We build and lease robot cells to makers of small electric motors, and we repair them at our own cost.
We need a six-axis robot arm for them, with a gripper that takes stator cores by the bore and a camera at the wrist: 1,200 a year.

1. Payload 2 kg at the flange, gripper and camera included, with its centre up to 80 mm in front of the flange and 50 mm off its axis.
2. The cores are steel, 76 mm outside, 54 mm high, 1.07 kg, with a 42 mm bore and twelve slots 7.6 mm wide. A core must not drop if power fails.
3. Pick and set down upright cores 400 to 500 mm from the waist axis, from floor level up to tables 200 mm high.
4. The waist turns at least 210° either way. The three main axes end on mechanical stops.
5. One core from stack to table in 8 s, repeating within ±0.05 mm.
6. The arm must not sink when power is lost.
7. It bolts to our steel floor plate with four M8 on a 135 mm square. The tool face is ISO 9409-1-31.5-4-M5.
8. Tables stand close on both sides: shoulder and upper arm no wider than 230 mm. One fitter lifts the arm in: 22 kg at most.
9. Motors run on 200 V from our own servo cabinet. Indoors, behind guards, IP30.
10. Four air lines at 0.5 MPa and hand-tool signals must reach the forearm. No cable or hose may hang outside between foot and flange.
11. Motors and wearing drive parts must be replaceable on site with hand tools, the arm left bolted down.
12. Price aim: EUR 8,000 with gripper and camera, without the cabinet.

## Design

**Reaching a core on the floor**

The hardest pick is a single core on the floor at 500 mm. With the fingers 45 mm into its bore, the wrist centre stands 185 mm above the floor. I put the shoulder axis J2 at 305 mm, so the wrist lies 120 mm below it. With 230 mm from J2 to the elbow J3, then 270 mm of forearm offset by 50 mm, the arm spans 230 + √(270² + 50²) = 505 mm.

If J2 sits on the waist axis, this pick needs √(500² + 120²) = 514 mm and fails. Longer links would cure it, but they load every joint behind them. I move J2 85 mm ahead of J1 instead. The pick then needs 432 mm, and the wrist reaches 590 mm from the waist.

**What each axis must hold**

I estimate the links, with their drives, at 4.0 kg for the upper arm, 2.0 for the elbow, 1.9 for the forearm and 0.8 for the wrist. Stretched out level, J2 holds 9.81 × (4.0×0.115 + 2.0×0.25 + 1.9×0.39 + 0.8×0.51 + 2×0.655) = 33.5 N m. J3 holds about 14 N m. J4 and J5 see 2 × 9.81 × 0.158 = 3.1 N m from the payload, and J6 sees 1.0 N m.

For ±0.05 mm I can't use ordinary planetary gears: 5 arc minutes of play at 590 mm is 0.86 mm. Every axis gets a servo motor, a toothed belt and a strain-wave reducer with a crossed-roller output. A size 20 reducer at 80:1 is rated 34 N m, which leaves J2 no margin, so J2 takes 160:1, rated 40. With the 32:40 belt that makes 200:1, and J2 runs at only 150°/s, with its motor at 5,000 rpm. J3 has 22 N m rated, J4 8.5, J5 5 and J6 3.1, so each covers its load.

J1 carries no weight, only inertia. That is about 2.2 kg m² at full stretch, so its 74 N m peak brings the arm to 300°/s in about 0.16 s, rotor inertia aside.

**Forks, with the drive on one side and the wires on the other**

J2 and J3 could each hang from one cheek. I use forks, because the reducer then bolts to the inside of the right cheek while the left carries a second bearing on a hollow trunnion, and the harness passes along the axis through its 34 mm bore. Only the reducer locates the link along the axis; the second bearing can slide 0.6 mm.

The J2 motor is 115 mm long. Bolted outside the cheek it would break the 230 mm limit by itself, so it lies across the inside of the shoulder, with its belt under the right cover. The J3 motor, 103 mm long, lies in the same way in the bridge of the upper arm. The widest place, across the upper arm's covers, is about 209 mm.

J2 and J3 share trunnion, input shaft, pulleys and motor plate, which serves the price and the spares shelf.

**A slim wrist**

A J6 motor in line behind its reducer would push the flange out by up to 54 mm and could raise the J5 load from 3.1 to 4.1 N m, out of 5. So both wrist motors lie across the forearm. One belt runs outside each cheek: one drives J5, the other a cross shaft and a mitre pair for J6. The price is a coupling: the controller must correct J6 whenever J5 moves. The J5 motor with its brake is 82 mm long in a 60 mm forearm, so the left cover swells to make room for it, and the right one matches.

**Stops**

J2 and J3 each end with a 10 mm pin in a 12 mm groove. At J2, full drive torque plus the load gives (92 + 33.5) / 0.047 = 2.7 kN on the pin, or 34 MPa in shear.

A fixed stop can't serve a waist that turns past 180° each way. Here a striker pin in the shoulder pushes a loose dog along a groove in the base, and the dog meets the groove's end at 242°. The dog is two steel ends with a polyurethane buffer between them. I estimate 38 J to absorb from full speed, still to be tested.

**Wires that twist instead of hanging outside**

The harness rises through the hollow J1 reducer, crosses J2 and J3 along their axes and enters the forearm through the hollow J4 reducer. Nothing binds it at the joints, so each wire twists by itself. With 490 mm free at J1 and 350 mm at J4, the twist is 240/0.49 = 490° and 200/0.35 = 570° a metre. The air runs in 2 mm hoses to 4 mm unions, which restricts the flow.

Five tool wires go on through two still tubes in the wrist to a slip ring behind the flange.

**Holding a core without power**

A plain air gripper lets go when the pressure does. I use a flat gear motor whose pinion turns three gears, each swinging a finger outwards on a 7.5 mm crank. The fingers enter at a radius of 13.75 mm and seat in three slots at 18.7. There the cranks stand about 34° short of dead centre, less once play and pads have given, and friction should keep them there without current. I estimate 58 N of pressure in all, enough to carry 24 N against a core's 10.5; both need testing. The fingers also swing sideways as they open, so J6 turns the opposite way.

**Castings, covers and the price**

The shoulder from solid would start as a block of 217 × 156 × 208 mm, over 18 kg of aluminium, most of it cut to chips. At 1,200 a year and this price I sand-cast the six housings in A356 and machine the seats, joint faces, stop grooves and holes. That asks for 1.2° of draft, walls of about 4 mm and 2 mm of stock on most machined faces. Each fork is bored through both cheeks in one set-up. Motors and reducers already weigh 7.1 kg of the 22, which rules out iron.

The covers are moulded ABS with 2.2 mm walls. Motor plates, lids and brackets are laser cut, and round pieces are turned.

**Building and mending it**

Assembly goes upwards: J1 drive into the base, shoulder, upper arm, elbow with its J4 drive, forearm, wrist. The harness is threaded next, then the covers close and the gripper goes on. Motor plates have slots with 3 mm of travel for belt tension. The encoders' backup cells sit on a cover behind the base.

**Check against the brief**

- Payload: met in static torque, since every axis holds its load within its rating. Acceleration at full load and the output bearings are to be tested.
- Core held without power: to be tested. It rests on friction, with no brake. The fingers must seat in slots; on the tooth tips they hold too little.
- Reach: met. The farthest floor pick needs 432 of 505 mm, and the 200 mm table 433 with the fingers drawn out of the core. At 400 mm J3 bends by at most 114° of its 160°.
- Waist travel and stops: met, ±240°. The J2 and J3 stops have no pads, so a crash dents the groove and the axis must be calibrated anew. That stays open: the 2.7 kN leaves out the impact, and what a crash at full speed does to pin, groove and reducer must be worked out before release. If they don't bear it, these stops need pads.
- Cycle: planned at 6.9 s, to be tested. Repeatability: to be tested.
- No sinking: missed at J4 and J6, otherwise to be tested. J2, J3 and J5 have brakes; J4 and J6 have none, and a load held off their axes could turn them. Both need motors with a holding brake too, and two more brake outputs from the cabinet. Those take four ways, and the brake plug in the base has one free, so plug and socket must grow. J4's would stick out of the elbow's back, where housing and hood must be made longer; J6's would run into the J5 belt, so that motor or the belt must move.
- Floor and tool faces: met. The flange's 40 mm spigot has only 0.03 mm of play in the gripper's adapter, so both need gauging.
- Width: met, about 209 mm. Mass: met, 19.5 kg.
- Supply: met for the six axes, at 200 V. The cabinet must also give 24 V for brakes, gripper and hand tools, 5 V for the encoders, and the camera's power. IP30: to be tested; the gap at the waist is 1 mm.
- Air, signals and hidden cables: met in number and route. Air flow and twist life are to be tested.
- Service on site: missed at J1, whose motor and belt come out through the floor of the base. The opening behind the base must grow until both come out there, with the motor's screws in reach; what that costs the base in stiffness has to be worked out. The harness runs through this belt's loop, so it must still be drawn back for a new one. The other motors and belts are reached under covers, but a new J4 belt means drawing the harness back. A reducer means opening its joint.
- Price: not costed; the parts must be priced at 1,200 a year against the EUR 8,000 before release. Castings, shared J2 and J3 parts and catalogue drives serve it.

Two more weak spots remain. The wire tubes sit only 3.3 mm deep in their nylon elbow and rely on the bearings at their far ends; if the twist test works them loose, the elbow needs deeper seats. And the controller must keep the tool off the arm near the ends of J3 and J5.

I have yet to draw the changes at J1, J4 and J6, so the model that follows lacks them. All three hold up its release.

design.py (build123d, millimetres) builds the pieces and their assembly, and ends with product, the parts list, where each made piece names the folder of its shop programs. Part 1 of 4:

FILE: design.py
"""Six-axis arm for 2 kg, with a three-finger bore gripper and a wrist camera.

Each axis is an AC servo motor, a toothed belt and a strain-wave reducer. The belts of J2, J3 and J5
run under the right-hand (-y) covers, the J6 belt and the harness under the left-hand ones. The J1 drive is
reached through the bottom plate, the J4 drive under the hood. J1 ends on a buffer; J2 and J3 end on hard stops,
against which they are also zeroed; J5 is zeroed by a pin, J1, J4 and J6 by marks. The arm works behind guards.
"""
import math
from collections import defaultdict, namedtuple
from functools import cache

from build123d import *


X, Y, Z = Vector(1, 0, 0), Vector(0, 1, 0), Vector(0, 0, 1)

# ---- Axes
J2_AHEAD, J2_HEIGHT = 85, 305
UPPER_ARM, ELBOW_OFFSET, FOREARM, WRIST = 230, 50, 270, 70
LEAN, TOOL_TURN = 30, 10
# Travel of the main axes: J2 from upright, J3 from straight. As on all offset shoulders, J2 goes further forward than back,
# where the arm comes to lie on the shoulder; J1 turns it to what is behind
J1_TRAVEL, J2_TRAVEL, J3_TRAVEL, OVERRUN, J1_OVERRUN = 240, (-80, 135), (0, 160), 0.5, 2
J1_RANGE = [-J1_TRAVEL - J1_OVERRUN, J1_TRAVEL + J1_OVERRUN]
J2_RANGE = [LEAN + J2_TRAVEL[0] - OVERRUN, LEAN + J2_TRAVEL[1] + OVERRUN]
J3_RANGE = [J3_TRAVEL[0] - 90 - LEAN - OVERRUN, J3_TRAVEL[1] - 90 - LEAN + OVERRUN]
J5_RANGE = [-120 - 90, 120 - 90]

# ---- Shop allowances
DRAFT, STOCK, INNER_STOCK, WALL, LEAD_IN = 1.2, 2, 1.5, 4, 0.5
COVER_DRAFT, COVER_WALL = 1.5, 2.2
PRESS, SEAT_PRESS, SLIP = 0.01, 0.02, 0.03
PITCH = {2: 0.4, 2.5: 0.45, 3: 0.5, 4: 0.7, 5: 0.8, 6: 1, 8: 0.75, 10: 0.75}  # M8 and M10 are the fine threads of unions and sockets
CLEARANCE = {2: 2.4, 3: 3.4, 4: 4.5, 5: 5.5, 8: 9}
CAP_HEAD = {2: (3.8, 1.5), 3: (5.5, 2.5), 4: (7, 3), 5: (8.5, 4), 8: (13, 6)}  # ISO 4762: head, key
BUTTON_HEAD = {3: (5.7, 1.65, 2), 4: (7.6, 2.2, 2.5), 5: (9.5, 2.75, 3)}  # ISO 7380: head, height, key
NUTS = {4: (7, 3.2)}  # ISO 4032: across flats, height
WASHER, END_WASHER = (5.3, 10, 1), (4.3, 12, 1)  # ISO 7089 M5, ISO 7093 M4
KEYS, KEY_L = {3: 1.2, 5: 2}, 10  # DIN 6885 A: width, and how far it stands out of the shaft
MARK, PLUG_SEAT = (1.5, 0.5), (12, 1)  # a zero mark, and the recess round a blanking screw: diameter, depth

# A row of like holes. kind: tap, drill, ream, pin (reamed to its bottom), seat (bored to IT7, with a lead-in) or room (milled).
Holes = namedtuple("Holes", "kind d depth along spots")


def ring(pcd, count, start=0):
    """Points evenly round a pitch circle."""
    turns = [math.radians(start + 360 * k / count) for k in range(count)]
    return [(pcd / 2 * math.cos(a), pcd / 2 * math.sin(a)) for a in turns]


def corners(a, b):
    return [(a, b), (-a, b), (-a, -b), (a, -b)]


def oblong(x0, x1, y0, y1, r):
    """The corner circles of a rounded rectangle."""
    return [(x1 - r, y0 + r, r), (x1 - r, y1 - r, r), (x0 + r, y1 - r, r), (x0 + r, y0 + r, r)]


def toward(centre, distance, angle):
    return centre[0] + distance * math.cos(math.radians(angle)), centre[1] + distance * math.sin(math.radians(angle))


def arc_angle(chord, r):
    return 2 * math.degrees(math.asin(chord / 2 / r))


def frame(origin, z, x=None):
    return Location(Plane(origin, x_dir=x or (Y if abs(Vector(z).X) > 0.9 else X), z_dir=z))


def spots(place, points, z=0):
    return [(place * Pos(x, y, z)).position for x, y, *_ in points]


def way(place, direction):
    return (place * Pos(direction)).position - place.position


# ---- Servo motors: flange face on z = 0, shaft up
Motor = namedtuple("Motor", "watts amps size pilot holes screw shaft reach stator brake encoder socket ways grams")  # ways: in each row of the power plug
FLANGE_60, FLANGE_40, FLANGE_38 = (60, 50, ring(70, 4, 45), 5), (40, 30, ring(46, 2, 45), 4), (38, 30, ring(45, 2, 45), 3)
MOTORS = {
    1: Motor(200, 1.4, *FLANGE_60, 14, 28, 55, 0, 22, -Y, 2, (600, 220, 0, 80)),
    2: Motor(150, 1.2, *FLANGE_40, 8, 23, 64, 33, 18, -Z, 4, (390, 130, 200, 50)),
    3: Motor(100, 0.9, *FLANGE_40, 8, 23, 52, 33, 18, -Z, 4, (280, 100, 200, 50)),
    4: Motor(50, 0.6, *FLANGE_38, 6, 16, 38, 0, 18, X, 2, (190, 60, 0, 50)),
    5: Motor(30, 0.4, *FLANGE_40, 6, 16, 36, 28, 18, X, 3, (140, 45, 130, 40)),
    6: Motor(30, 0.4, *FLANGE_40, 6, 16, 36, 0, 18, X, 2, (140, 45, 0, 40)),
}

# ---- Strain-wave units: output face on z = 0, input below
Reducer = namedtuple("Reducer", "size ratio length body flange front back holes screw out out_holes out_screw cup shaft bore reach grams")
REDUCERS = {
    1: Reducer(20, 80, 38, 72, 95, 3, 12, ring(84, 6), 5, 60, ring(46, 6, 30), 5, 51, 30, 25, 54, (780, 330, 130)),
    2: Reducer(20, 160, 38, 72, 93, 28, 38, ring(82, 6), 5, 44, ring(32, 8), 5, 51, 0, 9, 0, (600, 260, 110)),
    3: Reducer(17, 80, 37, 63, 79, 29, 37, ring(71, 6, 30), 4, 38, ring(27, 6), 5, 43, 0, 9, 0, (420, 180, 70)),
    4: Reducer(17, 50, 36, 62, 78, 3, 11, ring(70, 6), 3, 50, ring(39, 6), 4, 43, 24, 20, 48, (430, 190, 70)),
    5: Reducer(11, 100, 20.5, 40, 58, 14.5, 20.5, ring(50, 4, 45), 3, 24, ring(12.5, 6), 3, 28, 6, 0, 30.5, (110, 40, 25)),
    6: Reducer(11, 50, 26, 40, 64, 2, 7, corners(22, 15), 3, 24, ring(14, 4, 45), 3, 28, 10, 6.8, 50, (160, 36, 28)),
}

# ---- S3M belt drives with bought pulleys
Pulley = namedtuple("Pulley", "teeth bore belt flanged key grams")
BELT_PITCH, BELT_BACK, PITCH_LINE, GROOVE_W, GROOVE_DEPTH = 3, 1.1, 0.38, 1.95, 1.11
RIM, PULLEY_FLANGE, FLAT = 1, 1.6, 0.5
P40_14, P50_30 = Pulley(40, 14, 10, True, 5, 32), Pulley(50, 30, 10, False, 0, 32)
P32_8, P40_10 = Pulley(32, 8, 10, True, 3, 22), Pulley(40, 10, 10, False, 3, 32)
P22_6, P34_24 = Pulley(22, 6, 6, False, 0, 6), Pulley(34, 24, 6, True, 0, 22)
P25_6, P20_6, P20_10 = Pulley(25, 6, 6, False, 0, 8), Pulley(20, 6, 6, True, 0, 5), Pulley(20, 10, 6, False, 0, 10)
PULLEYS = {1: (P40_14, P50_30), 2: (P32_8, P40_10), 3: (P32_8, P40_10), 4: (P22_6, P34_24), 5: (P25_6, P20_6), 6: (P20_6, P20_10)}
STEEL_PULLEYS = (P34_24, P20_10)  # their walls are too thin for a thread in aluminium
PULLEY_GAP = {1: 12, 2: 8, 3: 8, 4: 7, 5: 7, 6: 7}  # from the motor's flange
MOTOR_PLATE_T, TENSION = 3, 3  # the slots give this much travel

# ---- Fork joints J2 and J3
FORK_BORE, FORK_PAD, PILOT_DEPTH = 56, 9, 3
SUPPORT_BEARING, INPUT_BEARING = (40, 52, 7), (10, 22, 6)  # 6808, 6900
WRIST_BEARING, CROSS_BEARING = (35, 44, 5), (10, 15, 4)  # 6707, 6700
TRUNNION_HOLES, TRUNNION_FLANGE, TRUNNION_SHOULDER = ring(66, 4, 45), 3, 11
CARTRIDGE_FLANGE, CIRCLIP_GROOVE, INPUT_SEAL = 3, (23, -8.1, 1.1), (12, 22, 3)  # groove for DIN 472 22 x 1: diameter, from, width
PILOT_SEAL, SEAL_GROOVE = (54, 1), (54.4, -11, -9.7)  # an O-ring on the cartridge's pilot shuts the reducer's grease in; its groove: diameter, from, to
SNAP_GROOVE = (15.7, -5.1, 1.1)  # for the wrist hub's plain snap ring, 15 x 1
FLOAT = 0.6  # each support bearing's inner ring slides on its journal, so that only the reducer locates the link
# Hard stops: a pin in the left cheek runs in a groove of the link. Radius, and angle above the forward level as drawn
STOP_PIN, STOP_GROOVE, STOP_DEPTH, STOP_AT = (10, 26), 12, 5.5, {2: (47, 65), 3: (38, 95)}
STOP_BOSS_D, STOP_BOSS_H = 17, 12  # a boss under the cover makes the pin's seat stronger than the groove's end


def stop_groove(n, limits, lean=0):
    """Radius and end angles of the groove's centre line, in the link's own frame, and its width."""
    r, angle = STOP_AT[n]
    play = arc_angle((STOP_GROOVE - STOP_PIN[0]) / 2, r)
    return r, angle - lean + limits[0] + play, angle - lean + limits[1] - play, STOP_GROOVE


J2_GROOVE, J3_GROOVE = stop_groove(2, J2_RANGE, LEAN), stop_groove(3, J3_RANGE)

# ---- Base
BOLT_SQUARE, FOOT_T, FOOT_EAR, FOOT_EDGE, FOOT_BLEND = 135, 12, 15, 3, 4
ANCHOR_L, ANCHOR_DEPTH = 32, 10  # the studs are screwed so deep into the cell's steel floor
FLOOR = Pos(0, 0, ANCHOR_DEPTH)  # all heights count from the floor's face
COLUMN_R, BASE_TOP, DECK, DECK_T, WELL_R = 77, 163, 146, 9, 48.5
BOX_HALF, BOX_BACK, BOX_TOP, BOX_KNEE, BOX_SLOPE = 58, -138, 157, 125, 12
LUG_HALF, LUG_OUT, LUG_Z, BAR_T, BAR_H = 42, 78, 150, 4, 17
BAR_PINS, BAR_PIN, BAR_PIN_OUT = [(-30, 0), (30, 0)], (3, 8), 1.6  # in blind holes
FLOOR_T, REBATE, SHEET, BACK_T = 11, 4.5, 2, 3
J1_OUT, J1_MOTOR = Pos(0, 0, 158), Pos(-62, 0, 93)
FOOT = [(*toward(toward((0, 0), x, a), y, a + 90), r) for a in (0, 90, 180, 270)
        for x, y, r in ((89, 49, -10), (BOLT_SQUARE / 2, BOLT_SQUARE / 2, FOOT_EAR), (49, 89, -10))]
FLOOR_OPENING = [(0, 0, 50), (-94, 41, 8), (-94, -41, 8)]
GUARD_ARC, GUARD_LEG, GUARD_T, GUARD_EDGE = (-25, 75), 6, 2, 3  # an edge guard lines the opening where the harness's slack loop rests
BOTTOM_PLATE = [(0, 0, 63), (-104, 41, 11), (-104, -41, 11)]
BACK_OPENING = oblong(-42, 42, 14, 117, 5)
BACK = frame((BOX_BACK, 0, 0), X)  # its x is the base's y, its y is up
CONNECTOR_PLATE, BATTERY_COVER = oblong(-52, 52, 8, 58, 3), oblong(-52, 52, 58.5, 122, 3)
CONNECTOR_SCREWS = [(y, z) for y in (-47, 47) for z in (17, 49)]
BATTERY_SCREWS = [(y, z) for y in (-47, 47) for z in (64, 114)]
SOCKETS, SOCKET_WIDE, SOCKET_HIGH, SOCKET_SCREWS = [(-13, 25.5), (-13, 47)], 42, (20, 15), [(-25, 0), (25, 0)]  # power, signal
BASE_UNIONS, EARTH_STUD = [(y, z) for y in (24, 36) for z in (28, 41)], (31, 19)
BOARD_SIZE, BOARD_Z, BOARD_T, BOARD_HOLES, STANDOFF = (80, 54), 87, 1.6, [(-35, -21), (35, -21), (0, 22)], 5
CELLS = [(x, 8) for x in (-30.5, -13, 13, 30.5)]
J1_SLOTS, J1_TIE, MOTOR_SEAT_IN = corners(18, 41), (0, 41), 2.2
# J1 turns more than once round, so a striker pin in the shoulder pushes a dog along a groove, whose ends stop it. The dog is two steel
# ends with a buffer of 95 Shore A polyurethane between them, which takes the 38 J of an overrun at full speed in 21 mm, with 4.3 kN
DOG_R, DOG_HALF, DOG_D, DOG_H, DOG_GROOVE, DOG_DEPTH = 60, 40, 15.6, 20, 16, 10.5
BUFFER_W, BUFFER_H, STRIKER, STRIKER_IN = 12, 19, (12, 30), 17.5
DOG_TRAVEL = J1_RANGE[1] - 180 + DOG_HALF + arc_angle((DOG_D + STRIKER[0]) / 2, DOG_R)
J1_GROOVE = (DOG_R, *[side * (DOG_TRAVEL + DOG_HALF - arc_angle((DOG_GROOVE - DOG_D) / 2, DOG_R)) for side in (-1, 1)], DOG_GROOVE)
DOG_ENDS = [toward((0, 0), DOG_R, side * DOG_HALF) for side in (-1, 1)]
BASE_HOLES = {
    "anchor": Holes("drill", 9, FOOT_T + 1, -Z, spots(Pos(0, 0, FOOT_T), corners(BOLT_SQUARE / 2, BOLT_SQUARE / 2))),
    "locating": Holes("ream", 6, FOOT_T + 2, Z, [(69, -51, 0), (69, 51, 0)]),
    "deck": Holes("room", 2 * WELL_R, BASE_TOP - DECK, -Z, [(0, 0, BASE_TOP)]),
    "seat": Holes("seat", REDUCERS[1].body, DECK_T + 1, -Z, [(0, 0, DECK)]),
    "reducer": Holes("tap", 5, DECK_T + 2, -Z, spots(Pos(0, 0, DECK), REDUCERS[1].holes)),
    "motor": Holes("tap", 4, 9, Z, spots(J1_MOTOR, J1_SLOTS, MOTOR_PLATE_T)),
    "bottom": Holes("tap", 4, 8, Z, [(x, s * y, REBATE) for x, y in ((40, 40), (-109, 34)) for s in (1, -1)]),
    "back": Holes("tap", 4, 11, X, spots(BACK, CONNECTOR_SCREWS + BATTERY_SCREWS)),
    "right bar": Holes("pin", BAR_PIN[0] - PRESS, BAR_PIN[1] - BAR_PIN_OUT, Y, [(x, -LUG_OUT, LUG_Z) for x, _ in BAR_PINS]),
    "left bar": Holes("pin", BAR_PIN[0] - PRESS, BAR_PIN[1] - BAR_PIN_OUT, -Y, [(x, LUG_OUT, LUG_Z) for x, _ in BAR_PINS]),
    "zero mark": Holes("drill", MARK[0], 1, -Z, [(-COLUMN_R, 0, BOX_TOP)]),
}

# ---- Shoulder, in the base's frame
RING_R, RING_PLAY, RING_TOP, RING_H, RING_T, RING_HOLES = 75, 0.2, 176, 12, 3, ring(92, 4, 45)
RING_SEAT, WAIST_WAY, WAIST_T, LID_FACE_HALF = 77, 30, 7, 63.4
CHEEK_IN, CHEEK_OUT, NECK_HALF, NECK_FOOT, SHOULDER_TOP = 64, 72, 65, 190, 266
NECK_FRONT, NECK_BACK, NECK_BROW = 60, -68, 238  # the front is upright as far as the brow, under the drum
J2_AT, DRUM_R, RAKE = (J2_AHEAD, J2_HEIGHT), 59, 39  # the cheeks rise forward at the rake
LOBE_AT, LOBE_R = toward(J2_AT, 101, 180 + RAKE), 50
SHOULDER_SIDE = [(*J2_AT, DRUM_R), (1, 317, -25), (*LOBE_AT, LOBE_R), (80, 220, -25)]
SHOULDER_COVER_H, SHOULDER_COVER_EDGE = 31, 7
SHOULDER_SCREWS = [(*toward(J2_AT, DRUM_R - 6, a), a) for a in (133, -46)] + [(*toward(LOBE_AT, LOBE_R - 6, 165), 165)]
NECK = [(NECK_FRONT - 4, NECK_FOOT + 4, 4), (NECK_FRONT - 4, NECK_BROW, 4), (29, SHOULDER_TOP - 2, 4), (NECK_BACK + 4, SHOULDER_TOP - 2, 4),
        (NECK_BACK + 4, NECK_FOOT + 4, 4)]
NECK_ROOM = [(NECK_FRONT - 10, NECK_FOOT + 10, 6), (NECK_FRONT - 10, NECK_BROW - 3, 6), (29, SHOULDER_TOP - 12, 6),
             (NECK_BACK + 10, SHOULDER_TOP - 12, 6), (NECK_BACK + 10, NECK_FOOT + 10, 6)]
STRIKER_LUG, STRIKER_LUG_HALF = oblong(-DOG_R - 12, 12 - DOG_R, RING_TOP - STOCK, RING_TOP + 27, 4), 14
LID, LID_OPENING = oblong(NECK_BACK + 2, 28.5, -60, 60, 5), oblong(-52, 26.2, -44, 44, 8)
LID_SCREWS = [(x, y) for x in (-52, -14) for y in (-52, 52)]
J2_MOTOR_AT = toward(J2_AT, 110, 180 + RAKE)
J2_MOTOR = frame((J2_MOTOR_AT[0], -CHEEK_OUT, J2_MOTOR_AT[1]), -Y) * Rot(0, 0, RAKE)
J2_RIGHT, J2_LEFT = frame((J2_AHEAD, -CHEEK_OUT, J2_HEIGHT), -Y), frame((J2_AHEAD, CHEEK_OUT, J2_HEIGHT), Y) * Rot(0, 0, -RAKE)
ARM_SLOTS, J2_TIE, J2_EARTH = [(0, 27), (0, -27), (36, 15), (36, -15)], (-54, 0), (-44, 24)
MOTOR_WINDOW = oblong(-22.5, 22.5, -21.3, 21.3, 6)
SHOULDER_HOLES = {
    "pilot": Holes("seat", REDUCERS[1].out, 2, Z, spots(J1_OUT, [(0, 0)], -2)),
    "output": Holes("drill", 5.5, 11, Z, spots(J1_OUT, REDUCERS[1].out_holes)),
    "washers": Holes("room", WASHER[1] + 1, 0, -Z, spots(J1_OUT, REDUCERS[1].out_holes, WAIST_T)),
    "ring": Holes("tap", 4, 8, Z, spots(Pos(0, 0, RING_TOP), RING_HOLES)),
    "striker": Holes("ream", STRIKER[0] - SEAT_PRESS, STRIKER_IN, Z, [(-DOG_R, 0, RING_TOP)]),
    "lid": Holes("tap", 4, 8, -Z, spots(Pos(0, 0, SHOULDER_TOP), LID_SCREWS)),
    "right bore": Holes("seat", FORK_BORE, FORK_PAD + 3, Y, spots(J2_RIGHT, [(0, 0)])),
    "left bore": Holes("seat", FORK_BORE, FORK_PAD, -Y, spots(J2_LEFT, [(0, 0)])),
    "reducer": Holes("drill", 5.5, FORK_PAD + 3, Y, spots(J2_RIGHT, REDUCERS[2].holes)),
    "trunnion": Holes("tap", 4, 10, -Y, spots(J2_LEFT, TRUNNION_HOLES)),
    "motor": Holes("tap", 4, 13, Y, spots(J2_MOTOR, ARM_SLOTS)),
    "right cover": Holes("tap", 4, 10, Y, [(x, -CHEEK_OUT, z) for x, z, _ in SHOULDER_SCREWS]),
    "left cover": Holes("tap", 4, 10, -Y, [(x, CHEEK_OUT, z) for x, z, _ in SHOULDER_SCREWS]),
    "tie": Holes("tap", 4, 10, -Y, spots(J2_LEFT, [J2_TIE])),
    "earth": Holes("tap", 4, 10, -Y, spots(J2_LEFT, [J2_EARTH])),
    "stop": Holes("ream", STOP_PIN[0] - SEAT_PRESS, STOP_BOSS_H + 9, -Y, [(x, CHEEK_OUT + STOP_BOSS_H, z) for x, z in [toward(J2_AT, *STOP_AT[2])]]),
    "plug": Holes("tap", 3, 7, -X, [(J2_AHEAD + DRUM_R + 0.2, (CHEEK_IN + CHEEK_OUT) / 2, J2_HEIGHT)]),
}

# ---- Upper arm: origin on J2, z toward J3
ARM_HALF, ARM_GAP, ARM_SIDE_T = 62, 55, 6
OVAL_R, OVAL_HIGH, OVAL_LOW, OVAL_LOW_R = 45, 264, (11, 117), 48
OVAL = [(*OVAL_LOW, OVAL_LOW_R), (OVAL_R + 300, 222, -300), (0, OVAL_HIGH, OVAL_R)]
OVAL_H, OVAL_FALL, OVAL_BEVEL, OVAL_EDGE = 41, 2.5, 11, 6  # the cover is deepest at its lower end, and falls by so many degrees toward J3
OVAL_ROW, TIE_ROW, BOSS_D, BOSS_H = 140, 148, 8, 6  # bosses under the covers keep the cheeks' holes blind
OVAL_SCREWS = [(49, OVAL_ROW, 14), (-31.8, OVAL_ROW, 183), (OVAL_R - 6.5, OVAL_HIGH, 0), (6.5 - OVAL_R, OVAL_HIGH, 180)]
BRIDGE = [(0, 0, DRUM_R), (-6, 77, 54.5), (-22, 117, 12), (-88, 68, -51)]
PANEL, PANEL_HALF, PANEL_EDGE = [(39.5, 14, 20), (32, 72, 20)], 52, 16  # raised 2 mm on the bridge's front
J3_MOTOR = frame((1.5, -ARM_HALF, 103), -Y, Z)
J3_RIGHT, J3_LEFT = frame((0, -ARM_HALF, UPPER_ARM), -Y), frame((0, ARM_HALF, UPPER_ARM), Y) * Rot(0, 0, LEAN - STOP_AT[3][1])
J2_FACE = REDUCERS[2].length + FORK_PAD - CHEEK_OUT
ARM_PLUG, EDGE_PLUG = Vector(39, -ARM_HALF, 66), Pos(OVAL_LOW[0], (ARM_GAP + ARM_HALF) / 2, OVAL_LOW[1]) * Rot(0, 15, 0)
WEB_T = 6
ARM_HOLES = {
    "mouth": Holes("room", REDUCERS[2].flange + 2, ARM_SIDE_T + 1, Y, [(0, -ARM_HALF, 0)]),
    "pilot": Holes("seat", REDUCERS[2].out, 2, Y, [(0, J2_FACE - 2, 0)]),
    "output": Holes("drill", 5.5, WEB_T + 1, Y, spots(frame((0, J2_FACE, 0), Y), REDUCERS[2].out_holes)),
    "bearing": Holes("seat", SUPPORT_BEARING[1] - SEAT_PRESS, 8, -Y, [(0, ARM_HALF, 0)]),
    "right bore": Holes("seat", FORK_BORE, FORK_PAD + 3, Y, spots(J3_RIGHT, [(0, 0)])),
    "left bore": Holes("seat", FORK_BORE, FORK_PAD, -Y, spots(J3_LEFT, [(0, 0)])),
    "reducer": Holes("drill", 4.5, FORK_PAD + 3, Y, spots(J3_RIGHT, REDUCERS[3].holes)),
    "trunnion": Holes("tap", 4, 9, -Y, spots(J3_LEFT, TRUNNION_HOLES)),
    "motor": Holes("tap", 4, 9, Y, spots(J3_MOTOR, ARM_SLOTS)),
    "right cover": Holes("tap", 4, 9, Y, [(x, -ARM_HALF - BOSS_H, z) for x, z, _ in OVAL_SCREWS]),
    "left cover": Holes("tap", 4, 9, -Y, [(x, ARM_HALF + BOSS_H, z) for x, z, _ in OVAL_SCREWS]),
    "washers": Holes("room", 44, 0, -Y, [(0, J2_FACE + WEB_T, 0)]),
    "plug seat": Holes("room", *PLUG_SEAT, Y, [ARM_PLUG]),
    "plug": Holes("tap", 5, 8, Y, [ARM_PLUG + Y * PLUG_SEAT[1]]),
    "edge plug": Holes("tap", 3, 7, -way(EDGE_PLUG, X), spots(EDGE_PLUG, [(OVAL_LOW_R + 0.2, 0)])),
    "stop": Holes("ream", STOP_PIN[0] - SEAT_PRESS, STOP_BOSS_H + 8, -Y,
                  [(x, ARM_HALF + STOP_BOSS_H, z) for x, z in [toward((0, UPPER_ARM), STOP_AT[3][0], STOP_AT[3][1] - LEAN)]]),
    "earth": Holes("tap", 4, 9, -Y, [(-10, ARM_HALF + BOSS_H, TIE_ROW)]),
    "tie": Holes("tap", 4, 9, -Y, [(14, ARM_HALF + BOSS_H, TIE_ROW)]),
}
ARM_BOSSES = [at for name in ("right cover", "left cover", "earth", "tie") for at in ARM_HOLES[name].spots]

# ---- Elbow: origin on J3, x along the forearm
ELBOW_HALF, ELBOW_R, ELBOW_FRONT, ELBOW_TOP, ELBOW_EDGE = 52.8, 47, 65, 88, 21
CHIN_R = 40  # the underside rounds up into the J4 face
CHIN_AT = (ELBOW_FRONT + STOCK - CHIN_R, CHIN_R - ELBOW_R)
ELBOW_SIDE = [(0, 0, ELBOW_R), (*CHIN_AT, CHIN_R), (ELBOW_FRONT + STOCK - 10, ELBOW_TOP - 10, 10), (30, ELBOW_TOP - 80, 80), (-20, 57, 26)]
HOOD_SILL, HOOD_FRONT, HOOD_RAKE, HOOD_LEAN, BULKHEAD = 50, 57, 4, 0.7, 25
HOOD_SEAM, LIP_PLAY, HOOD_PAD, TOP_PAD_HALF = 0.8, 1.4, 9, 12  # the hood stands clear of the cast lip, on machined pads
J3_FACE, ELBOW_BEARING = REDUCERS[3].length + FORK_PAD - ARM_HALF, ARM_HALF - TRUNNION_SHOULDER - SUPPORT_BEARING[2]
J4_OUT = frame((ELBOW_FRONT + REDUCERS[4].back, 0, ELBOW_OFFSET), X)
J4_MOTOR = frame((BULKHEAD - MOTOR_PLATE_T, -28.3, 58), X)
J4_SLOTS = [(55, 0), (55, 13)]
HOOD_SCREWS, HOOD_TOP_SCREW, SIDE_PLUG = [(32, 64), (43, 57)], 46, (43, -51, 10)  # the second screw takes the shipping bracket
CHIN_PLUG = Vector(CHIN_AT[0], -24, 1 - ELBOW_R)
HOOD_SEAT = [(x, ELBOW_HALF - COVER_WALL - z * math.tan(math.radians(HOOD_LEAN)), z) for x, z in HOOD_SCREWS]
FLANK = Vector(0, 1, -math.tan(math.radians(HOOD_LEAN))).normalized()  # square into the right flank
CROWN = Vector(0, math.tan(math.radians(DRAFT)), -1).normalized()
ELBOW_HOLES = {
    "mouth": Holes("room", REDUCERS[3].flange + 3, 13, Y, [(0, -ELBOW_HALF, 0)]),
    "pilot": Holes("seat", REDUCERS[3].out, 2, Y, [(0, J3_FACE - 2, 0)]),
    "output": Holes("drill", 5.5, WEB_T + 1, Y, spots(frame((0, J3_FACE, 0), Y), REDUCERS[3].out_holes)),
    "washers": Holes("room", 39, 0, -Y, [(0, J3_FACE + WEB_T, 0)]),
    "tie": Holes("tap", 4, 10, Y, [(30, J3_FACE - 2, 6)]),
    "earth": Holes("tap", 4, 9, X, [(BULKHEAD, 41.5, 59)]),
    "right pads": Holes("room", 12, 0, Y, [(x, SLIP - y, z) for x, y, z in HOOD_SEAT]),
    "left pads": Holes("room", 12, 0, -Y, [(x, y - SLIP, z) for x, y, z in HOOD_SEAT]),
    "bearing": Holes("seat", SUPPORT_BEARING[1] - SEAT_PRESS, ELBOW_HALF - ELBOW_BEARING, -Y, [(0, ELBOW_HALF, 0)]),
    "seat": Holes("seat", REDUCERS[4].body, REDUCERS[4].length - REDUCERS[4].back + 1, -X, [(ELBOW_FRONT, 0, ELBOW_OFFSET)]),
    "reducer": Holes("tap", 3, 8, -X, spots(J4_OUT, REDUCERS[4].holes, -REDUCERS[4].back)),
    "motor": Holes("tap", 4, 9, X, spots(J4_MOTOR, J4_SLOTS, MOTOR_PLATE_T)),
    "right hood": Holes("tap", 4, 7, FLANK, [(x, -y, z) for x, y, z in HOOD_SEAT]),
    "left hood": Holes("tap", 4, 7, Vector(0, -FLANK.Y, FLANK.Z), HOOD_SEAT),
    "top hood": Holes("tap", 5, 7, CROWN, [(HOOD_TOP_SCREW, -7, ELBOW_TOP - COVER_WALL + (ELBOW_HALF - 7) * math.tan(math.radians(DRAFT)))]),
    "plug seat": Holes("room", 12, 0, Y, [SIDE_PLUG]),
    "right plug": Holes("tap", 4, 8, Y, [SIDE_PLUG]),
    "chin plug seat": Holes("room", 12, 0, Z, [CHIN_PLUG]),
    "chin plug": Holes("tap", 4, 8, Z, [CHIN_PLUG]),
    "zero mark": Holes("drill", *MARK, -X, [(ELBOW_FRONT, 0, 2)]),
}

# ---- Forearm: origin on J4 above J3
FORE_BACK, FORE_HALF, FORE_GAP, FORE_TOP, NOSE_R = 74, 30, 24, 37, 34
FORE_SIDE = [(FOREARM, 0, NOSE_R), (236, 133, -100), (172, 28, 16), (138, FORE_TOP + 60, -60), (FORE_BACK + 9, FORE_TOP - 9, 9),
             (FORE_BACK + 9, -39.5, 9), (168, -34, 16), (238, -157.5, -124)]
FORE_COVER_H, FORE_COVER_EDGE, RIDGE_H = 19.5, 6, 30
# The covers swell over their whole height behind the waist: x and depth at the back, on the crest and at the ramp's foot
SWELL = [(FORE_BACK, 20.5), (165, 28), (184, FORE_COVER_H)]
# A facet runs along the swelling's top and bottom: the line where it leaves the wall, at that depth, and its slope
FACETS, FACET_FOOT, FACET_SLOPE, FACET_EDGE = [((176, 44), (FORE_BACK, 35)), ((FORE_BACK, -42), (172, -51))], 14.5, 35, 4
FORE_SCREWS = [(176, 38.5, 80), (172, -44.5, -80), (*toward((FOREARM, 0), NOSE_R - 5, 15), 15), (FORE_BACK + 5.5, FORE_TOP - 5.5, 135)]
FORE_WINDOW = oblong(88, 208.5, -21.3, 21.3, 6)
CROTCH = 42  # the fork's V starts this far behind J5, and lets the wrist swing 120 degrees
ZERO_PIN_R = 28.5  # a 3 mm pin through the left cheek finds the wrist when the flange faces down
J5_MOTOR, J6_MOTOR = frame((141, -FORE_HALF, 0), -Y, -Z), frame((186, FORE_HALF, 0), Y, -Z)
FORE_SLOTS = [(26, -3), (-26, -3)]
J5_OUT = frame((FOREARM, REDUCERS[5].front - FORE_HALF, 0), Y)
AIR_CAP, SIGNAL_CAP, CAP_H = oblong(76, 122, -19, 19, 10), oblong(123, 148, -17, 17, 10), 13
CAP_LIP, CAP_LIP_H = oblong(134, 151.5, -11, 11, 5), 7
FORE_UNIONS, HAND_SOCKET = [(x, y) for x in (100.5, 112) for y in (-6, 6)], (137, -5)
AIR_CAP_SCREW, SIGNAL_CAP_SCREW = (85, 0, 180), (137, 11, 90)
GUIDE_POSTS, GUIDE_POST_H, NOSE = [(-34, 0), (-46, 0)], 17, frame((FOREARM, FORE_HALF, 0), Y)
FORE_WEB, SLEEVE_NOSE, POST_AT, POST_AF, POST_L = 5, (25.6, 7), 18, 7, 27
HEAD_ROOM = oblong(FORE_BACK + 2 + FORE_WEB, 94, -25, 25, 4.5)  # milled across, for the heads of the J4 output screws
FORK_CUTTER, FORK_PATH = 125, (FOREARM + 3, 0, 50)  # a disc cutter goes round the nose and faces the inside of each cheek
FORE_DECK = Pos(0, 0, FORE_TOP + 2)
FORE_HOLES = {
    "pilot": Holes("seat", REDUCERS[4].out, 2, X, [(FORE_BACK, 0, 0)]),
    "output": Holes("drill", 4.5, 6, X, spots(frame((FORE_BACK + 2, 0, 0), X), REDUCERS[4].out_holes)),
    "sleeve": Holes("room", SLEEVE_NOSE[0] + 0.4, FORE_WEB + 1, X, [(FORE_BACK + 2, 0, 0)]),
    "post": Holes("tap", 4, FORE_WEB + 2, X, [(FORE_BACK + 2, 0, -POST_AT)]),
    "seat": Holes("seat", REDUCERS[5].body, 7, Y, [(FOREARM, -FORE_HALF, 0)]),
    "bearing": Holes("seat", WRIST_BEARING[1] - SEAT_PRESS, WRIST_BEARING[2], -Y, [(FOREARM, FORE_HALF, 0)]),
    "hub way": Holes("room", 42, 7, -Y, [(FOREARM, FORE_HALF, 0)]),
    "reducer": Holes("tap", 3, 9, Y, spots(J5_OUT, REDUCERS[5].holes, -REDUCERS[5].front)),
    "J5 motor": Holes("tap", 4, 8, Y, spots(J5_MOTOR, FORE_SLOTS)),
    "J6 motor": Holes("tap", 4, 8, -Y, spots(J6_MOTOR, FORE_SLOTS)),
    "right cover": Holes("tap", 3, 9, Y, [(x, -FORE_HALF, z) for x, z, _ in FORE_SCREWS]),
    "left cover": Holes("tap", 3, 8, -Y, [(x, FORE_HALF, z) for x, z, _ in FORE_SCREWS]),
    "guide": Holes("tap", 3, 8, -Y, spots(NOSE, GUIDE_POSTS)),
    "tie": Holes("tap", 4, 8, -Y, [(124, FORE_HALF, 27)]),
    "earth": Holes("tap", 4, 8, -Y, [(106, FORE_HALF, -31)]),
    "zero pin": Holes("ream", 3, 7, -Y, [(FOREARM, FORE_HALF, ZERO_PIN_R)]),
    "unions": Holes("tap", 8, 9, -Z, spots(FORE_DECK, FORE_UNIONS)),
    "socket": Holes("tap", 10, 9, -Z, spots(FORE_DECK, [HAND_SOCKET])),
    "caps": Holes("tap", 3, 7, -Z, spots(FORE_DECK, [AIR_CAP_SCREW, SIGNAL_CAP_SCREW])),
    "zero mark": Holes("drill", MARK[0], 1, Z, [(FORE_BACK + 9, 0, -49.2)]),
}

# ---- Wrist: origin where J4, J5 and J6 meet
WRIST_HALF, WRIST_R, WRIST_FOOT, WRIST_NECK, HUB_PILOT, HUB_HOLES = 23, 33, 37, 60, 22, ring(28.5, 4, 45)
COLLAR_END, COLLAR_PILOT, COLLAR_HOLES, COLLAR_WEB = 53, (57, 7), corners(16.5, 18.5), 9.5
# Outside the wrist's flanks the collar is eased to a gable (x, distance from J5), which passes the cheeks at 120 degrees
COLLAR_GABLE = [(-20, COLLAR_END), (-20, 51.5), (0, 40), (20, 51.5), (20, COLLAR_END)]
J5_FACE = REDUCERS[5].front - FORE_HALF
J6_OUT = frame((0, 0, -COLLAR_END - REDUCERS[6].back), -Z)
HUB = frame((0, WRIST_HALF, 0), Y)
MITRE_MODULE, MITRE_TEETH, MITRE_FACE, MITRE_BACK = 0.8, 24, 3.5, 16
# Each gear bears on a shim ring, which is picked on the bench to set its back within 0.03 from the mounting face of hub or reducer.
# The thrust goes on into the shoulder of the hub, or of the reducer's shaft. The shafts end this far from the wrist centre
MITRE_SHIM, MITRE_SHAFT_END = (10.1, 11.6, 3), 10
J6_NOSE, J6_COLLAR = (21.9, 17), 12  # the housing of the reducer's input bearings, and its shaft behind the shoulder
# The gears run in two crossing bores, under 1 mm from their tips, which hub, reducer and wire elbow shut. 3 g of the reducers' grease fill
# two thirds of that room: they go in at the mesh, and drive the old grease out at the second port
GEAR_BOSS, GREASE_PORTS = [(0, 0, 17), (-11, -18, 4), (11, -18, 4)], [(-30.5, y, -8.5) for y in (8.5, -8.5)]
# The tool wires pass along J5 and J6 in two straight tubes that stand still in the wrist. Each has one end in the plastic wire elbow,
# which floats in its bore, and a turned journal in one sealed bearing. Slots in the J6 tube's end hold the slip ring's rotor
GUIDE_BORE, GUIDE_D, GUIDE_BEND, GUIDE_END, GUIDE_SLOT = 3.2, 4.6, 6, 48.5, (1.5, 2)
GUIDE_BEARING, GUIDE_BEARING_AT = (4, 7, 2.5), 43.5  # MR74, and its distance from the wrist centre
WIRE_ELBOW_D, WIRE_ELBOW_BACK, TUBE_BOSS, TUBE_SEAT = HUB_PILOT - 0.3, 8, 8, (4.5, 3.3)
WRIST_WEB = 3.5
WRIST_HOLES = {
    "mouth": Holes("room", REDUCERS[5].body + 2, WRIST_HALF + J5_FACE - 2, Y, [(0, -WRIST_HALF, 0)]),
    "pilot": Holes("seat", REDUCERS[5].out, 2, Y, [(0, J5_FACE - 2, 0)]),
    "output": Holes("drill", 3.4, 5, Y, spots(frame((0, J5_FACE, 0), Y), REDUCERS[5].out_holes)),
    "hub seat": Holes("seat", HUB_PILOT, WRIST_HALF + WIRE_ELBOW_BACK, -Y, [(0, WRIST_HALF, 0)]),
    "heads": Holes("room", 19, -J5_FACE - WRIST_WEB - WIRE_ELBOW_BACK, -Y, [(0, -WIRE_ELBOW_BACK, 0)]),
    "gear room": Holes("room", J6_NOSE[0] + 0.2, 16, Z, [(0, 0, -GUIDE_BEND - 16)]),
    "zero pin": Holes("ream", 3, 3.5, -Y, [(0, WRIST_HALF, ZERO_PIN_R)]),
    "plug seats": Holes("room", 9, 0, X, GREASE_PORTS),
    "grease way": Holes("drill", 3.3, 27, X, GREASE_PORTS),
    "grease": Holes("tap", 4, 8, X, GREASE_PORTS),
    "zero mark": Holes("drill", *MARK, X, [(-WRIST_R - 0.5, 0, 0)]),
    "hub": Holes("tap", 3, 8, -Y, spots(HUB, HUB_HOLES)),
    "reducer room": Holes("room", REDUCERS[6].body + 0.5, 4, Z, [(0, 0, -WRIST_FOOT)]),
    "collar": Holes("tap", 3, 7.5, Z, spots(Pos(0, 0, -WRIST_FOOT), COLLAR_HOLES)),
}
TUBE_SEATS = [Holes("room", *TUBE_SEAT, -out, [out * (GUIDE_BEND + TUBE_SEAT[1])]) for out in (Y, -Z)]

# ---- Tool: origin on the flange face, z toward the work. ISO 9409-1-31.5-4-M5
ISO_PCD, ISO_RECESS, ISO_SPIGOT, ISO_DOWEL = 31.5, 20, 40, 5
ISO_HOLES, ISO_PIN, CAMERA_LEAD = ring(ISO_PCD, 4, 45), [(-ISO_PCD / 2, 0)], 6
TOOL_D, ADAPTER_H, ADAPTER_WEB, BRACKET_T, BRACKET_HOLES = 70, 17, 3, 2, [(26, -6), (26, 6)]
# The gripper's neck, large disc, waist and small disc: diameter, from, to. Head and body part in the large disc
GRIPPER_NECK, GRIPPER_DISC, GRIPPER_WAIST, GRIPPER_NOSE, GRIPPER_SEAM = (42, ADAPTER_H, 24), (56, 24, 34.5), (34, 34.5, 37.5), (40, 37.5, 44.5), 27.5
# A flat gearmotor lies in adapter and neck. Its pinion turns three gears, and each gear swings a finger out on a crank
GEARMOTOR, GEARMOTOR_FACE, GEARMOTOR_PILOT, GEARMOTOR_HOLES = (26, 19.2), 25.5, 8, ring(22, 3, 60)
HEAD_PILOT, HEAD_HOLES, BODY_HOLES, GEAR_ROOM = 29, ring(34.6, 4), ring(49.2, 3, 60), (44, 28.5, 32.3)
GEAR_MODULE, PINION_TEETH, GEAR_TEETH, GEAR_SHIFT, GEAR_FACE = 0.5, 12, 36, 0.3, (GEAR_ROOM[1] + 0.2, GEAR_ROOM[2] - 0.1)
GEAR_AT, GEAR_BACKLASH, FINGER_BUSH = GEAR_MODULE * (PINION_TEETH + GEAR_TEETH) / 2, 0.04, (5, 7, 5)
CRANK_R, CRANK_T, CRANK_Z, CRANK_SHUT, CRANK_OPEN = 7.5, 5, GRIPPER_NOSE[2] + 0.1, 155, 10  # degrees from straight out
# A spring pin in each gear, a quarter turn from its crank, runs in a groove of the gear room's floor, whose ends stop it shut and open
JAW_PIN, JAW_PIN_R, JAW_GROOVE_W, JAW_GROOVE_DEPTH = (2, 5), 6, 2.5, 2
JAW_RANGE, JAW_PLAY = [0, CRANK_SHUT - CRANK_OPEN], arc_angle((JAW_GROOVE_W - JAW_PIN[0]) / 2, JAW_PIN_R)
JAW_GROOVE = (JAW_PIN_R, CRANK_OPEN + 90 + JAW_PLAY, CRANK_SHUT + 90 - JAW_PLAY, JAW_GROOVE_W)
JAW_FLOORS = [Plane(Rot(0, 0, 120 * k) * Pos(GEAR_AT, 0, GEAR_ROOM[2])) for k in range(3)]
# The slip ring lies in the J6 reducer's output, shut in by the tool flange. Its socket ends flush in a slot of the recess's floor,
# which turns it; with the flange off, it pulls out
SLIP_RING, SLIP_RING_SOCKET, RECESS_DEPTH, ADAPTER_BORE = (8, 11), oblong(-5.4, 5.4, -2.2, 2.2, 1.5), 7, 20
SOCKET_PLAY = 0.15
FINGER_D, FINGER_L, PAD_T, PAD_FROM, STUD_D, STUD_L, STUD_RELIEF = 6, 56, 1.25, 7, 4, 4.8, 1.3
CAMERA_AHEAD, CAMERA_SIDE, LENS_D, LENS_L, CAMERA_HOLES = 49, 24, 26, 33, corners(9.5, 9.5)

# ---- Small parts
BELL_MOUTH = [(0, 9), (0.7, 6), (2.6, 3), (6, 0)]  # of a cable sleeve: how much wider, at which depth
TIE_H, UNION_L, SOCKET_DEPTH, CELL_AXIS, SLEEVE_COLLAR, BREAKOUT = 5, 10, 9, 8.75, 10, 10

# ---- What the arm works on: stator cores, their cradle and two tables
TABLE_H, TABLE_TOP, TABLE_LEG, TABLE_OVERHANG, LONG_TABLE, SMALL_TABLE = 200, 22, 36, 5, (485, 240), (220, 306)
CORE, LONG_CORE, CORE_SLOTS, CRADLE, CRADLE_VEE = (76, 42, 54), (58, 35, 95), 12, (97, 116, 46), (38, 19)
SLOT_SHARE = 0.18  # a slot's width, as a share of the bore
LONG_TABLE_AT, SMALL_TABLE_AT = Pos(-98, -290) * Rot(0, 0, -18), Pos(412, 85) * Rot(0, 0, -14)
PICK_RADIUS, PICK_ANGLE, PLACE_ANGLE = 542, 89, 19.5
STACKS = {(-70, 554): 2, (-44, 479): 2, (5, 416): 2, (57, 478): 1, toward((0, 0), PICK_RADIUS, PICK_ANGLE): 2}
STACK_CAMERA = Pos(-27, 615, 351)
STAND_AT, STAND_POST, STAND_FOOT = (-28, 35), 10, (90, 10)  # the post behind that camera, and its foot


# ---------------------------------------------------------------- Sketches and features

def tangents(circles, grow=0):
    """A taut line, anticlockwise round circles (x, y, r); r < 0 is a hollow. Gives start, middle, end and radius of each arc."""
    pairs = zip(circles, circles[1:] + circles[:1])
    normals = [math.atan2(b[1] - a[1], b[0] - a[0]) - math.acos((a[2] - b[2]) / math.dist(a[:2], b[:2])) for a, b in pairs]
    arcs = []
    for k, (x, y, r) in enumerate(circles):
        sweep = (normals[k] - normals[k - 1]) % math.tau - (math.tau if r < 0 else 0)
        turns = [normals[k - 1] + sweep * part for part in (0, 0.5, 1)]
        arcs.append((*[(x + (r + grow) * math.cos(a), y + (r + grow) * math.sin(a)) for a in turns], r + grow))
    return arcs


def outline(circles, grow=0):
    arcs = tangents(circles, grow)
    with BuildSketch() as sketch:
        with BuildLine():
            for k, arc in enumerate(arcs):
                Line(arcs[k - 1][2], arc[0])
                ThreePointArc(*arc[:3])
        make_face()
    face = sketch.face()
    return face if face.normal_at().Z > 0 else -face


def disc(x, y, r):
    return Face(Wire.make_circle(r, Plane((x, y, 0))))

def slope(depth, angle=DRAFT):
    return depth * math.tan(math.radians(angle))


def slab(circles, half, grow=0, edge=0):
    """A side outline drawn out to y = +-half, with draft from the parting on y = 0."""
    with BuildPart() as part:
        extrude(Plane.XZ * outline(circles, grow + slope(half)), half, taper=DRAFT)
        if edge:
            fillet(part.faces().sort_by(Axis.Y)[0].edges(), edge)
        mirror(about=Plane.XZ)
    return part.part


def mound(face, z0, z1, taper, edge=0):
    """A drafted block with a rounded top edge."""
    with BuildPart() as part:
        extrude(Plane.XY.offset(z0) * face, z1 - z0, taper=taper)
        if edge:
            fillet(part.faces().sort_by(Axis.Z)[-1].edges(), edge)
    return part.part


def turned(profile):
    """A solid of revolution about z from its corners (diameter, z)."""
    with BuildPart() as part:
        with BuildSketch(Plane.XZ):
            with BuildLine():
                Polyline([(d / 2, z) for d, z in profile], close=True)
            make_face()
        revolve(axis=Axis.Z)
    return part.part


def block(x0, x1, y0, y1, z0, z1):
    return Solid.make_box(x1 - x0, y1 - y0, z1 - z0, Plane((x0, y0, z0)))


def rod(d, start, along, length):
    return Solid.make_cylinder(d / 2, length, Plane(start, z_dir=along))


def groove(r, start, end, width):
    """The outline of a stop's groove round the origin."""
    with BuildSketch() as sketch:
        with BuildLine(mode=Mode.PRIVATE):
            middle = CenterArc((0, 0), r, start, end - start)
        SlotArc(middle, width)
    return sketch.face()


def drilled_depth(row):
    """How deep the drill's full diameter goes under a thread or a reamed hole."""
    return row.depth + {"tap": 2 * PITCH.get(row.d, 0), "ream": 1}.get(row.kind, 0)


def drill_size(row):
    return {"tap": round(row.d - PITCH.get(row.d, 0) + 0.01, 1), **dict.fromkeys(("ream", "pin"), round(row.d - 0.2, 1))}.get(row.kind, row.d)


def machine(rows):
    """Cuts rows of holes into the part that is being built."""
    for row in rows:
        d, core, deep = row.d, drill_size(row), drilled_depth(row)
        if row.kind == "seat":
            profile = [(d + 2 * LEAD_IN + 1.2, 0.6), (d, -LEAD_IN), (d, -deep), (0, -deep)]
        elif row.kind == "room":
            profile = [(d, STOCK + 1), (d, -deep), (0, -deep)]
        else:
            step = [(d, -row.depth), (core, -row.depth)] if core < d else []
            profile = [(d, 1), *dict.fromkeys([*step, (core, -deep)]), (0, -deep - slope(core / 2, 31))]
        cutter = turned([(0, profile[0][1]), *profile])
        add([frame(at, -row.along) * cutter for at in row.spots], mode=Mode.SUBTRACT)


# ---------------------------------------------------------------- Castings

@cache
def base_skin():
    with BuildPart() as part:
        add(mound(disc(0, 0, COLUMN_R), 0, BASE_TOP + STOCK, DRAFT))
        with BuildPart() as box:
            add(mound(outline(oblong(BOX_BACK - 4.5, 0, -BOX_HALF, BOX_HALF, 9)), -STOCK, BOX_TOP, DRAFT))
            split(bisect_by=Plane((BOX_BACK, 0, BOX_KNEE), z_dir=(BOX_TOP - BOX_KNEE, 0, -BOX_SLOPE)))
            fillet(box.faces().sort_by(Axis.Z)[-1].edges(), 4)
        add(mound(outline(FOOT), -STOCK, FOOT_T, 2, FOOT_EDGE))
        with BuildPart():  # the blend from the column into the foot
            add(mound(disc(0, 0, COLUMN_R + FOOT_BLEND - 1), FOOT_T - 1, FOOT_T + FOOT_BLEND - 0.5, 0))
            add(Pos(0, 0, FOOT_T + FOOT_BLEND - 0.1) * Solid.make_torus(COLUMN_R + FOOT_BLEND - 0.5, FOOT_BLEND), mode=Mode.SUBTRACT)
            add(mound(outline(FOOT, -1.5), FOOT_T - 1, FOOT_T + FOOT_BLEND, 25), mode=Mode.INTERSECT)
        with BuildPart() as lugs:
            add(block(-LUG_HALF - 1, LUG_HALF + 1, -LUG_OUT, LUG_OUT, LUG_Z - 10, LUG_Z + 10))
            fillet(lugs.edges().filter_by(Axis.Y), 3)
    return part.part


@cache
def base_casting():
    with BuildPart() as part:
        add(base_skin())
        with BuildPart(mode=Mode.SUBTRACT):  # the room for the J1 drive
            add(mound(outline(oblong(BOX_BACK + 6, -35, 4.7 - BOX_HALF, BOX_HALF - 4.7, 7)), FLOOR_T, BOX_TOP - 4.5, DRAFT, 3))
            split(bisect_by=Plane((BOX_BACK + 6, 0, BOX_KNEE), z_dir=(BOX_TOP - BOX_KNEE, 0, -BOX_SLOPE)))
            add(rod(2 * (COLUMN_R - WALL), (0, 0, DECK - 2), Z, 30), mode=Mode.SUBTRACT)
            add(mound(disc(0, 0, COLUMN_R - 4.7), FLOOR_T, DECK - 2, DRAFT, 4))
            add(turned([(0, DECK - DECK_T), (2 * WELL_R, DECK - DECK_T), (2 * DOG_R, DECK), (0, DECK)]), mode=Mode.SUBTRACT)
            for at in BASE_HOLES["motor"].spots:  # a rib down the wall for each motor screw
                side = math.copysign(1, at.Y)
                extrude(Plane.XY.offset(at.Z - STOCK) * outline([(at.X, at.Y, 5), (at.X, at.Y + 24 * side, 3)]), 70, mode=Mode.SUBTRACT)
        add(turned([(0, DECK + STOCK), (2 * (WELL_R - STOCK) - 1, DECK + STOCK), (2 * (WELL_R - STOCK), BASE_TOP + 5), (0, BASE_TOP + 5)]), mode=Mode.SUBTRACT)
        add(rod(REDUCERS[1].body - 2 * STOCK, (0, 0, DECK + 5), -Z, 20), mode=Mode.SUBTRACT)
        extrude(Plane.XY.offset(BASE_TOP - DOG_DEPTH + STOCK) * groove(*J1_GROOVE[:3], DOG_GROOVE - 2 * STOCK), 20, dir=Z, mode=Mode.SUBTRACT)
        extrude(Plane.XY.offset(-5) * outline(FLOOR_OPENING), FLOOR_T + 6, mode=Mode.SUBTRACT)
        extrude(Plane(BACK).offset(-8) * outline(BACK_OPENING), 20, mode=Mode.SUBTRACT)
    return part.part


def make_base():
    with BuildPart() as part:
        add(base_casting())
        add(block(BOX_BACK, 100, -100, 100, 0, BASE_TOP), mode=Mode.INTERSECT)
        extrude(outline(BOTTOM_PLATE, 0.5), REBATE, mode=Mode.SUBTRACT)
        add([rod(20, at - Y * math.copysign(MOTOR_SEAT_IN, at.Y), -Z, STOCK + 1) for at in BASE_HOLES["motor"].spots], mode=Mode.SUBTRACT)
        extrude(Plane.XY.offset(BASE_TOP) * groove(*J1_GROOVE), DOG_DEPTH, dir=-Z, mode=Mode.SUBTRACT)
        machine(BASE_HOLES.values())
    return part.part


def cheeks(circles, inner, outer):
    """The two sides of a fork."""
    with BuildPart() as part:
        extrude(Plane.XZ.offset(inner) * outline(circles, slope(outer - inner)), outer + STOCK - inner, taper=DRAFT)
        mirror(about=Plane.XZ)
    return part.part


def stop_boss(row):
    """As cast, with stock all round."""
    return frame(row.spots[0], Y) * mound(disc(0, 0, STOP_BOSS_D / 2 + STOCK), -STOP_BOSS_H, STOCK, 3)


@cache
def shoulder_skin():
    foot = J1_OUT.position.Z - 2 - STOCK
    with BuildPart() as part:
        add(slab(NECK, NECK_HALF, edge=2.5))
        add(cheeks(SHOULDER_SIDE, CHEEK_IN, CHEEK_OUT))
        add(stop_boss(SHOULDER_HOLES["stop"]))
        add(slab(STRIKER_LUG, STRIKER_LUG_HALF, edge=2))
        add(rod(REDUCERS[2].flange, J2_RIGHT.position, Y, FORK_PAD + STOCK))
        add(turned([(0, foot), (70, foot), (74, RING_TOP - STOCK), (102, RING_TOP - STOCK), (104, NECK_FOOT + 2), (0, NECK_FOOT + 2)]))
    return part.part


@cache
def shoulder_casting():
    floor = J1_OUT.position.Z + WAIST_T + INNER_STOCK
    with BuildPart() as part:
        add(shoulder_skin())
        add(slab(NECK_ROOM, NECK_HALF - WALL, edge=4) - slab(STRIKER_LUG, STRIKER_LUG_HALF, -0.5, 2), mode=Mode.SUBTRACT)
        add(slab(NECK_ROOM, NECK_HALF, -3) & rod(2 * (LOBE_R - 9), (LOBE_AT[0], -CHEEK_OUT, LOBE_AT[1]), Y, 2 * CHEEK_OUT), mode=Mode.SUBTRACT)
        add(turned([(0, floor - 15), (WAIST_WAY, floor - 15), (WAIST_WAY, floor), (60, floor), (66, RING_TOP + 4), (84, NECK_FOOT + 6), (0, NECK_FOOT + 6)]), mode=Mode.SUBTRACT)
        extrude(Plane.XY.offset(SHOULDER_TOP - 12) * outline(LID_OPENING), 20, mode=Mode.SUBTRACT)
        add(rod(FORK_BORE - 2 * STOCK, J2_RIGHT.position - Y * 5, Y, 160), mode=Mode.SUBTRACT)
        extrude(Plane(J2_MOTOR).offset(-15) * outline(MOTOR_WINDOW), 20, mode=Mode.SUBTRACT)
        add(J2_MOTOR * rod(22, (11, 10, -10), -Z, 22), mode=Mode.SUBTRACT)  # relief in the roof for the motor's corner
        add(rod(50, (5, NECK_HALF - 10, 230), Y, 25), mode=Mode.SUBTRACT)  # harness window
    return part.part


def make_shoulder():
    with BuildPart() as part:
        add(shoulder_casting())
        boss = rod(STOP_BOSS_D, SHOULDER_HOLES["stop"].spots[0], -Y, STOP_BOSS_H)
        add(block(-100, 200, -CHEEK_OUT, CHEEK_OUT, J1_OUT.position.Z - 2, 400) + boss, mode=Mode.INTERSECT)
        add(turned([(RING_SEAT, RING_TOP), (2 * RING_R, RING_TOP), (2 * RING_R, RING_TOP - 10), (RING_SEAT, RING_TOP - 10)]), mode=Mode.SUBTRACT)
        add(block(-70, 45, -LID_FACE_HALF, LID_FACE_HALF, SHOULDER_TOP, SHOULDER_TOP + 10), mode=Mode.SUBTRACT)
        add(rod(REDUCERS[2].flange + 2, J2_RIGHT.position + Y * FORK_PAD, Y, 5), mode=Mode.SUBTRACT)
        machine(SHOULDER_HOLES.values())
    return part.part


@cache
def upper_arm_skin():
    with BuildPart() as part:
        add(slab(BRIDGE, ARM_HALF + STOCK, edge=8))
        add(slab(PANEL, PANEL_HALF, edge=PANEL_EDGE))
        add(cheeks(OVAL, ARM_GAP, ARM_HALF))
        add(stop_boss(ARM_HOLES["stop"]))
        add([frame((x, y, z), (0, y, 0)) * mound(disc(0, 0, BOSS_D / 2 + INNER_STOCK), -BOSS_H, STOCK, 3) for x, y, z in ARM_BOSSES])
        add(rod(REDUCERS[3].flange, J3_RIGHT.position, Y, FORK_PAD + STOCK))
    return part.part


@cache
def upper_arm_casting():
    with BuildPart() as part:
        add(upper_arm_skin())
        with BuildPart(mode=Mode.SUBTRACT):  # the room in the bridge, less the output web and the bosses of bearing and stop
            add(slab(BRIDGE, ARM_HALF - ARM_SIDE_T, -WALL, 3))
            add(block(-70, 70, J2_FACE - 2, J2_FACE + WEB_T, -70, 62), mode=Mode.SUBTRACT)
            add(rod(SUPPORT_BEARING[1] + 10, (0, ARM_HALF, 0), -Y, 11), mode=Mode.SUBTRACT)
            add(rod(114, (0, ARM_HALF, 0), -Y, STOP_DEPTH + 4) & block(-70, 70, 0, 70, -27, 70), mode=Mode.SUBTRACT)
            add(rod(ARM_HOLES["washers"].d + 6, (0, J2_FACE + WEB_T, 0), Y, INNER_STOCK), mode=Mode.SUBTRACT)
        add(rod(REDUCERS[2].flange - 2, (0, -ARM_HALF - 5, 0), Y, 15), mode=Mode.SUBTRACT)
        add(rod(SUPPORT_BEARING[1] - 2 * STOCK, (0, ARM_HALF + 5, 0), -Y, 20), mode=Mode.SUBTRACT)
        add(rod(FORK_BORE - 2 * STOCK, J3_RIGHT.position - Y * 5, Y, 140), mode=Mode.SUBTRACT)
        extrude(Plane(J3_MOTOR).offset(-9.5) * outline(MOTOR_WINDOW), 20, mode=Mode.SUBTRACT)
        extrude(Plane.XZ.offset(-ARM_HALF - 5) * outline([(-2, 100, 21), (15, 97, 20)]), 16, mode=Mode.SUBTRACT)  # harness window
    return part.part


def make_upper_arm():
    with BuildPart() as part:
        add(upper_arm_casting())
        bosses = [rod(BOSS_D, (x, y, z), (0, -y, 0), BOSS_H) for x, y, z in ARM_BOSSES] + [rod(STOP_BOSS_D, ARM_HOLES["stop"].spots[0], -Y, STOP_BOSS_H)]
        add(block(-100, 100, -ARM_HALF, ARM_HALF, -100, 400) + bosses, mode=Mode.INTERSECT)
        add(rod(REDUCERS[3].flange + 2, J3_RIGHT.position + Y * FORK_PAD, Y, 5), mode=Mode.SUBTRACT)
        extrude(Plane.XZ.offset(-ARM_HALF) * groove(*J2_GROOVE), STOP_DEPTH, dir=-Y, mode=Mode.SUBTRACT)
        machine(ARM_HOLES.values())
    return part.part


@cache
def elbow_form(inset=0):
    """Housing and hood as one. The flanks lean in, so that the hood leaves its mould."""
    (x, z, r), grow = ELBOW_SIDE[2], slope(ELBOW_HALF) - inset
    with BuildPart() as part:
        with BuildSketch(Plane.XZ):
            add(outline(ELBOW_SIDE, grow))
            with Locations((x, z)):  # square at the top of the J4 face
                Rectangle(r + grow, r + grow, align=Align.MIN)
        extrude(amount=ELBOW_HALF + 5, taper=DRAFT)
        split(bisect_by=Plane((0, inset - ELBOW_HALF, 0), z_dir=(0, 1, -slope(1, HOOD_LEAN))))
        fillet(part.faces().sort_by(Axis.Y)[0].edges(), ELBOW_EDGE - inset)
        mirror(about=Plane.XZ)
    return part.part


def hood_zone(seam=0):
    """Above the sill and behind the hood's front edge, which leans so that the mould's halves shut on a slope."""
    with BuildPart() as part:
        add(block(-100, 100, -100, 100, HOOD_SILL - seam, 130))
        split(bisect_by=Plane((HOOD_FRONT + seam, 0, HOOD_SILL), z_dir=(-1, 0, slope(1, HOOD_RAKE))))
    return part.part


@cache
def elbow_skin():
    with BuildPart() as part:
        add(elbow_form())
        add(hood_zone(HOOD_SEAM), mode=Mode.SUBTRACT)
        add(elbow_form(COVER_WALL + LIP_PLAY) & block(BULKHEAD - STOCK, HOOD_FRONT + 5, -70, 70, HOOD_SILL - 5, 120))
        add([rod(HOOD_PAD, (x, -y - INNER_STOCK, z), Y, 2 * (y + INNER_STOCK)) for x, y, z in HOOD_SEAT])
        add(slab(oblong(HOOD_TOP_SCREW - 5, HOOD_TOP_SCREW + 5, ELBOW_TOP - 8, ELBOW_TOP + 0.2, 1), TOP_PAD_HALF))
    return part.part
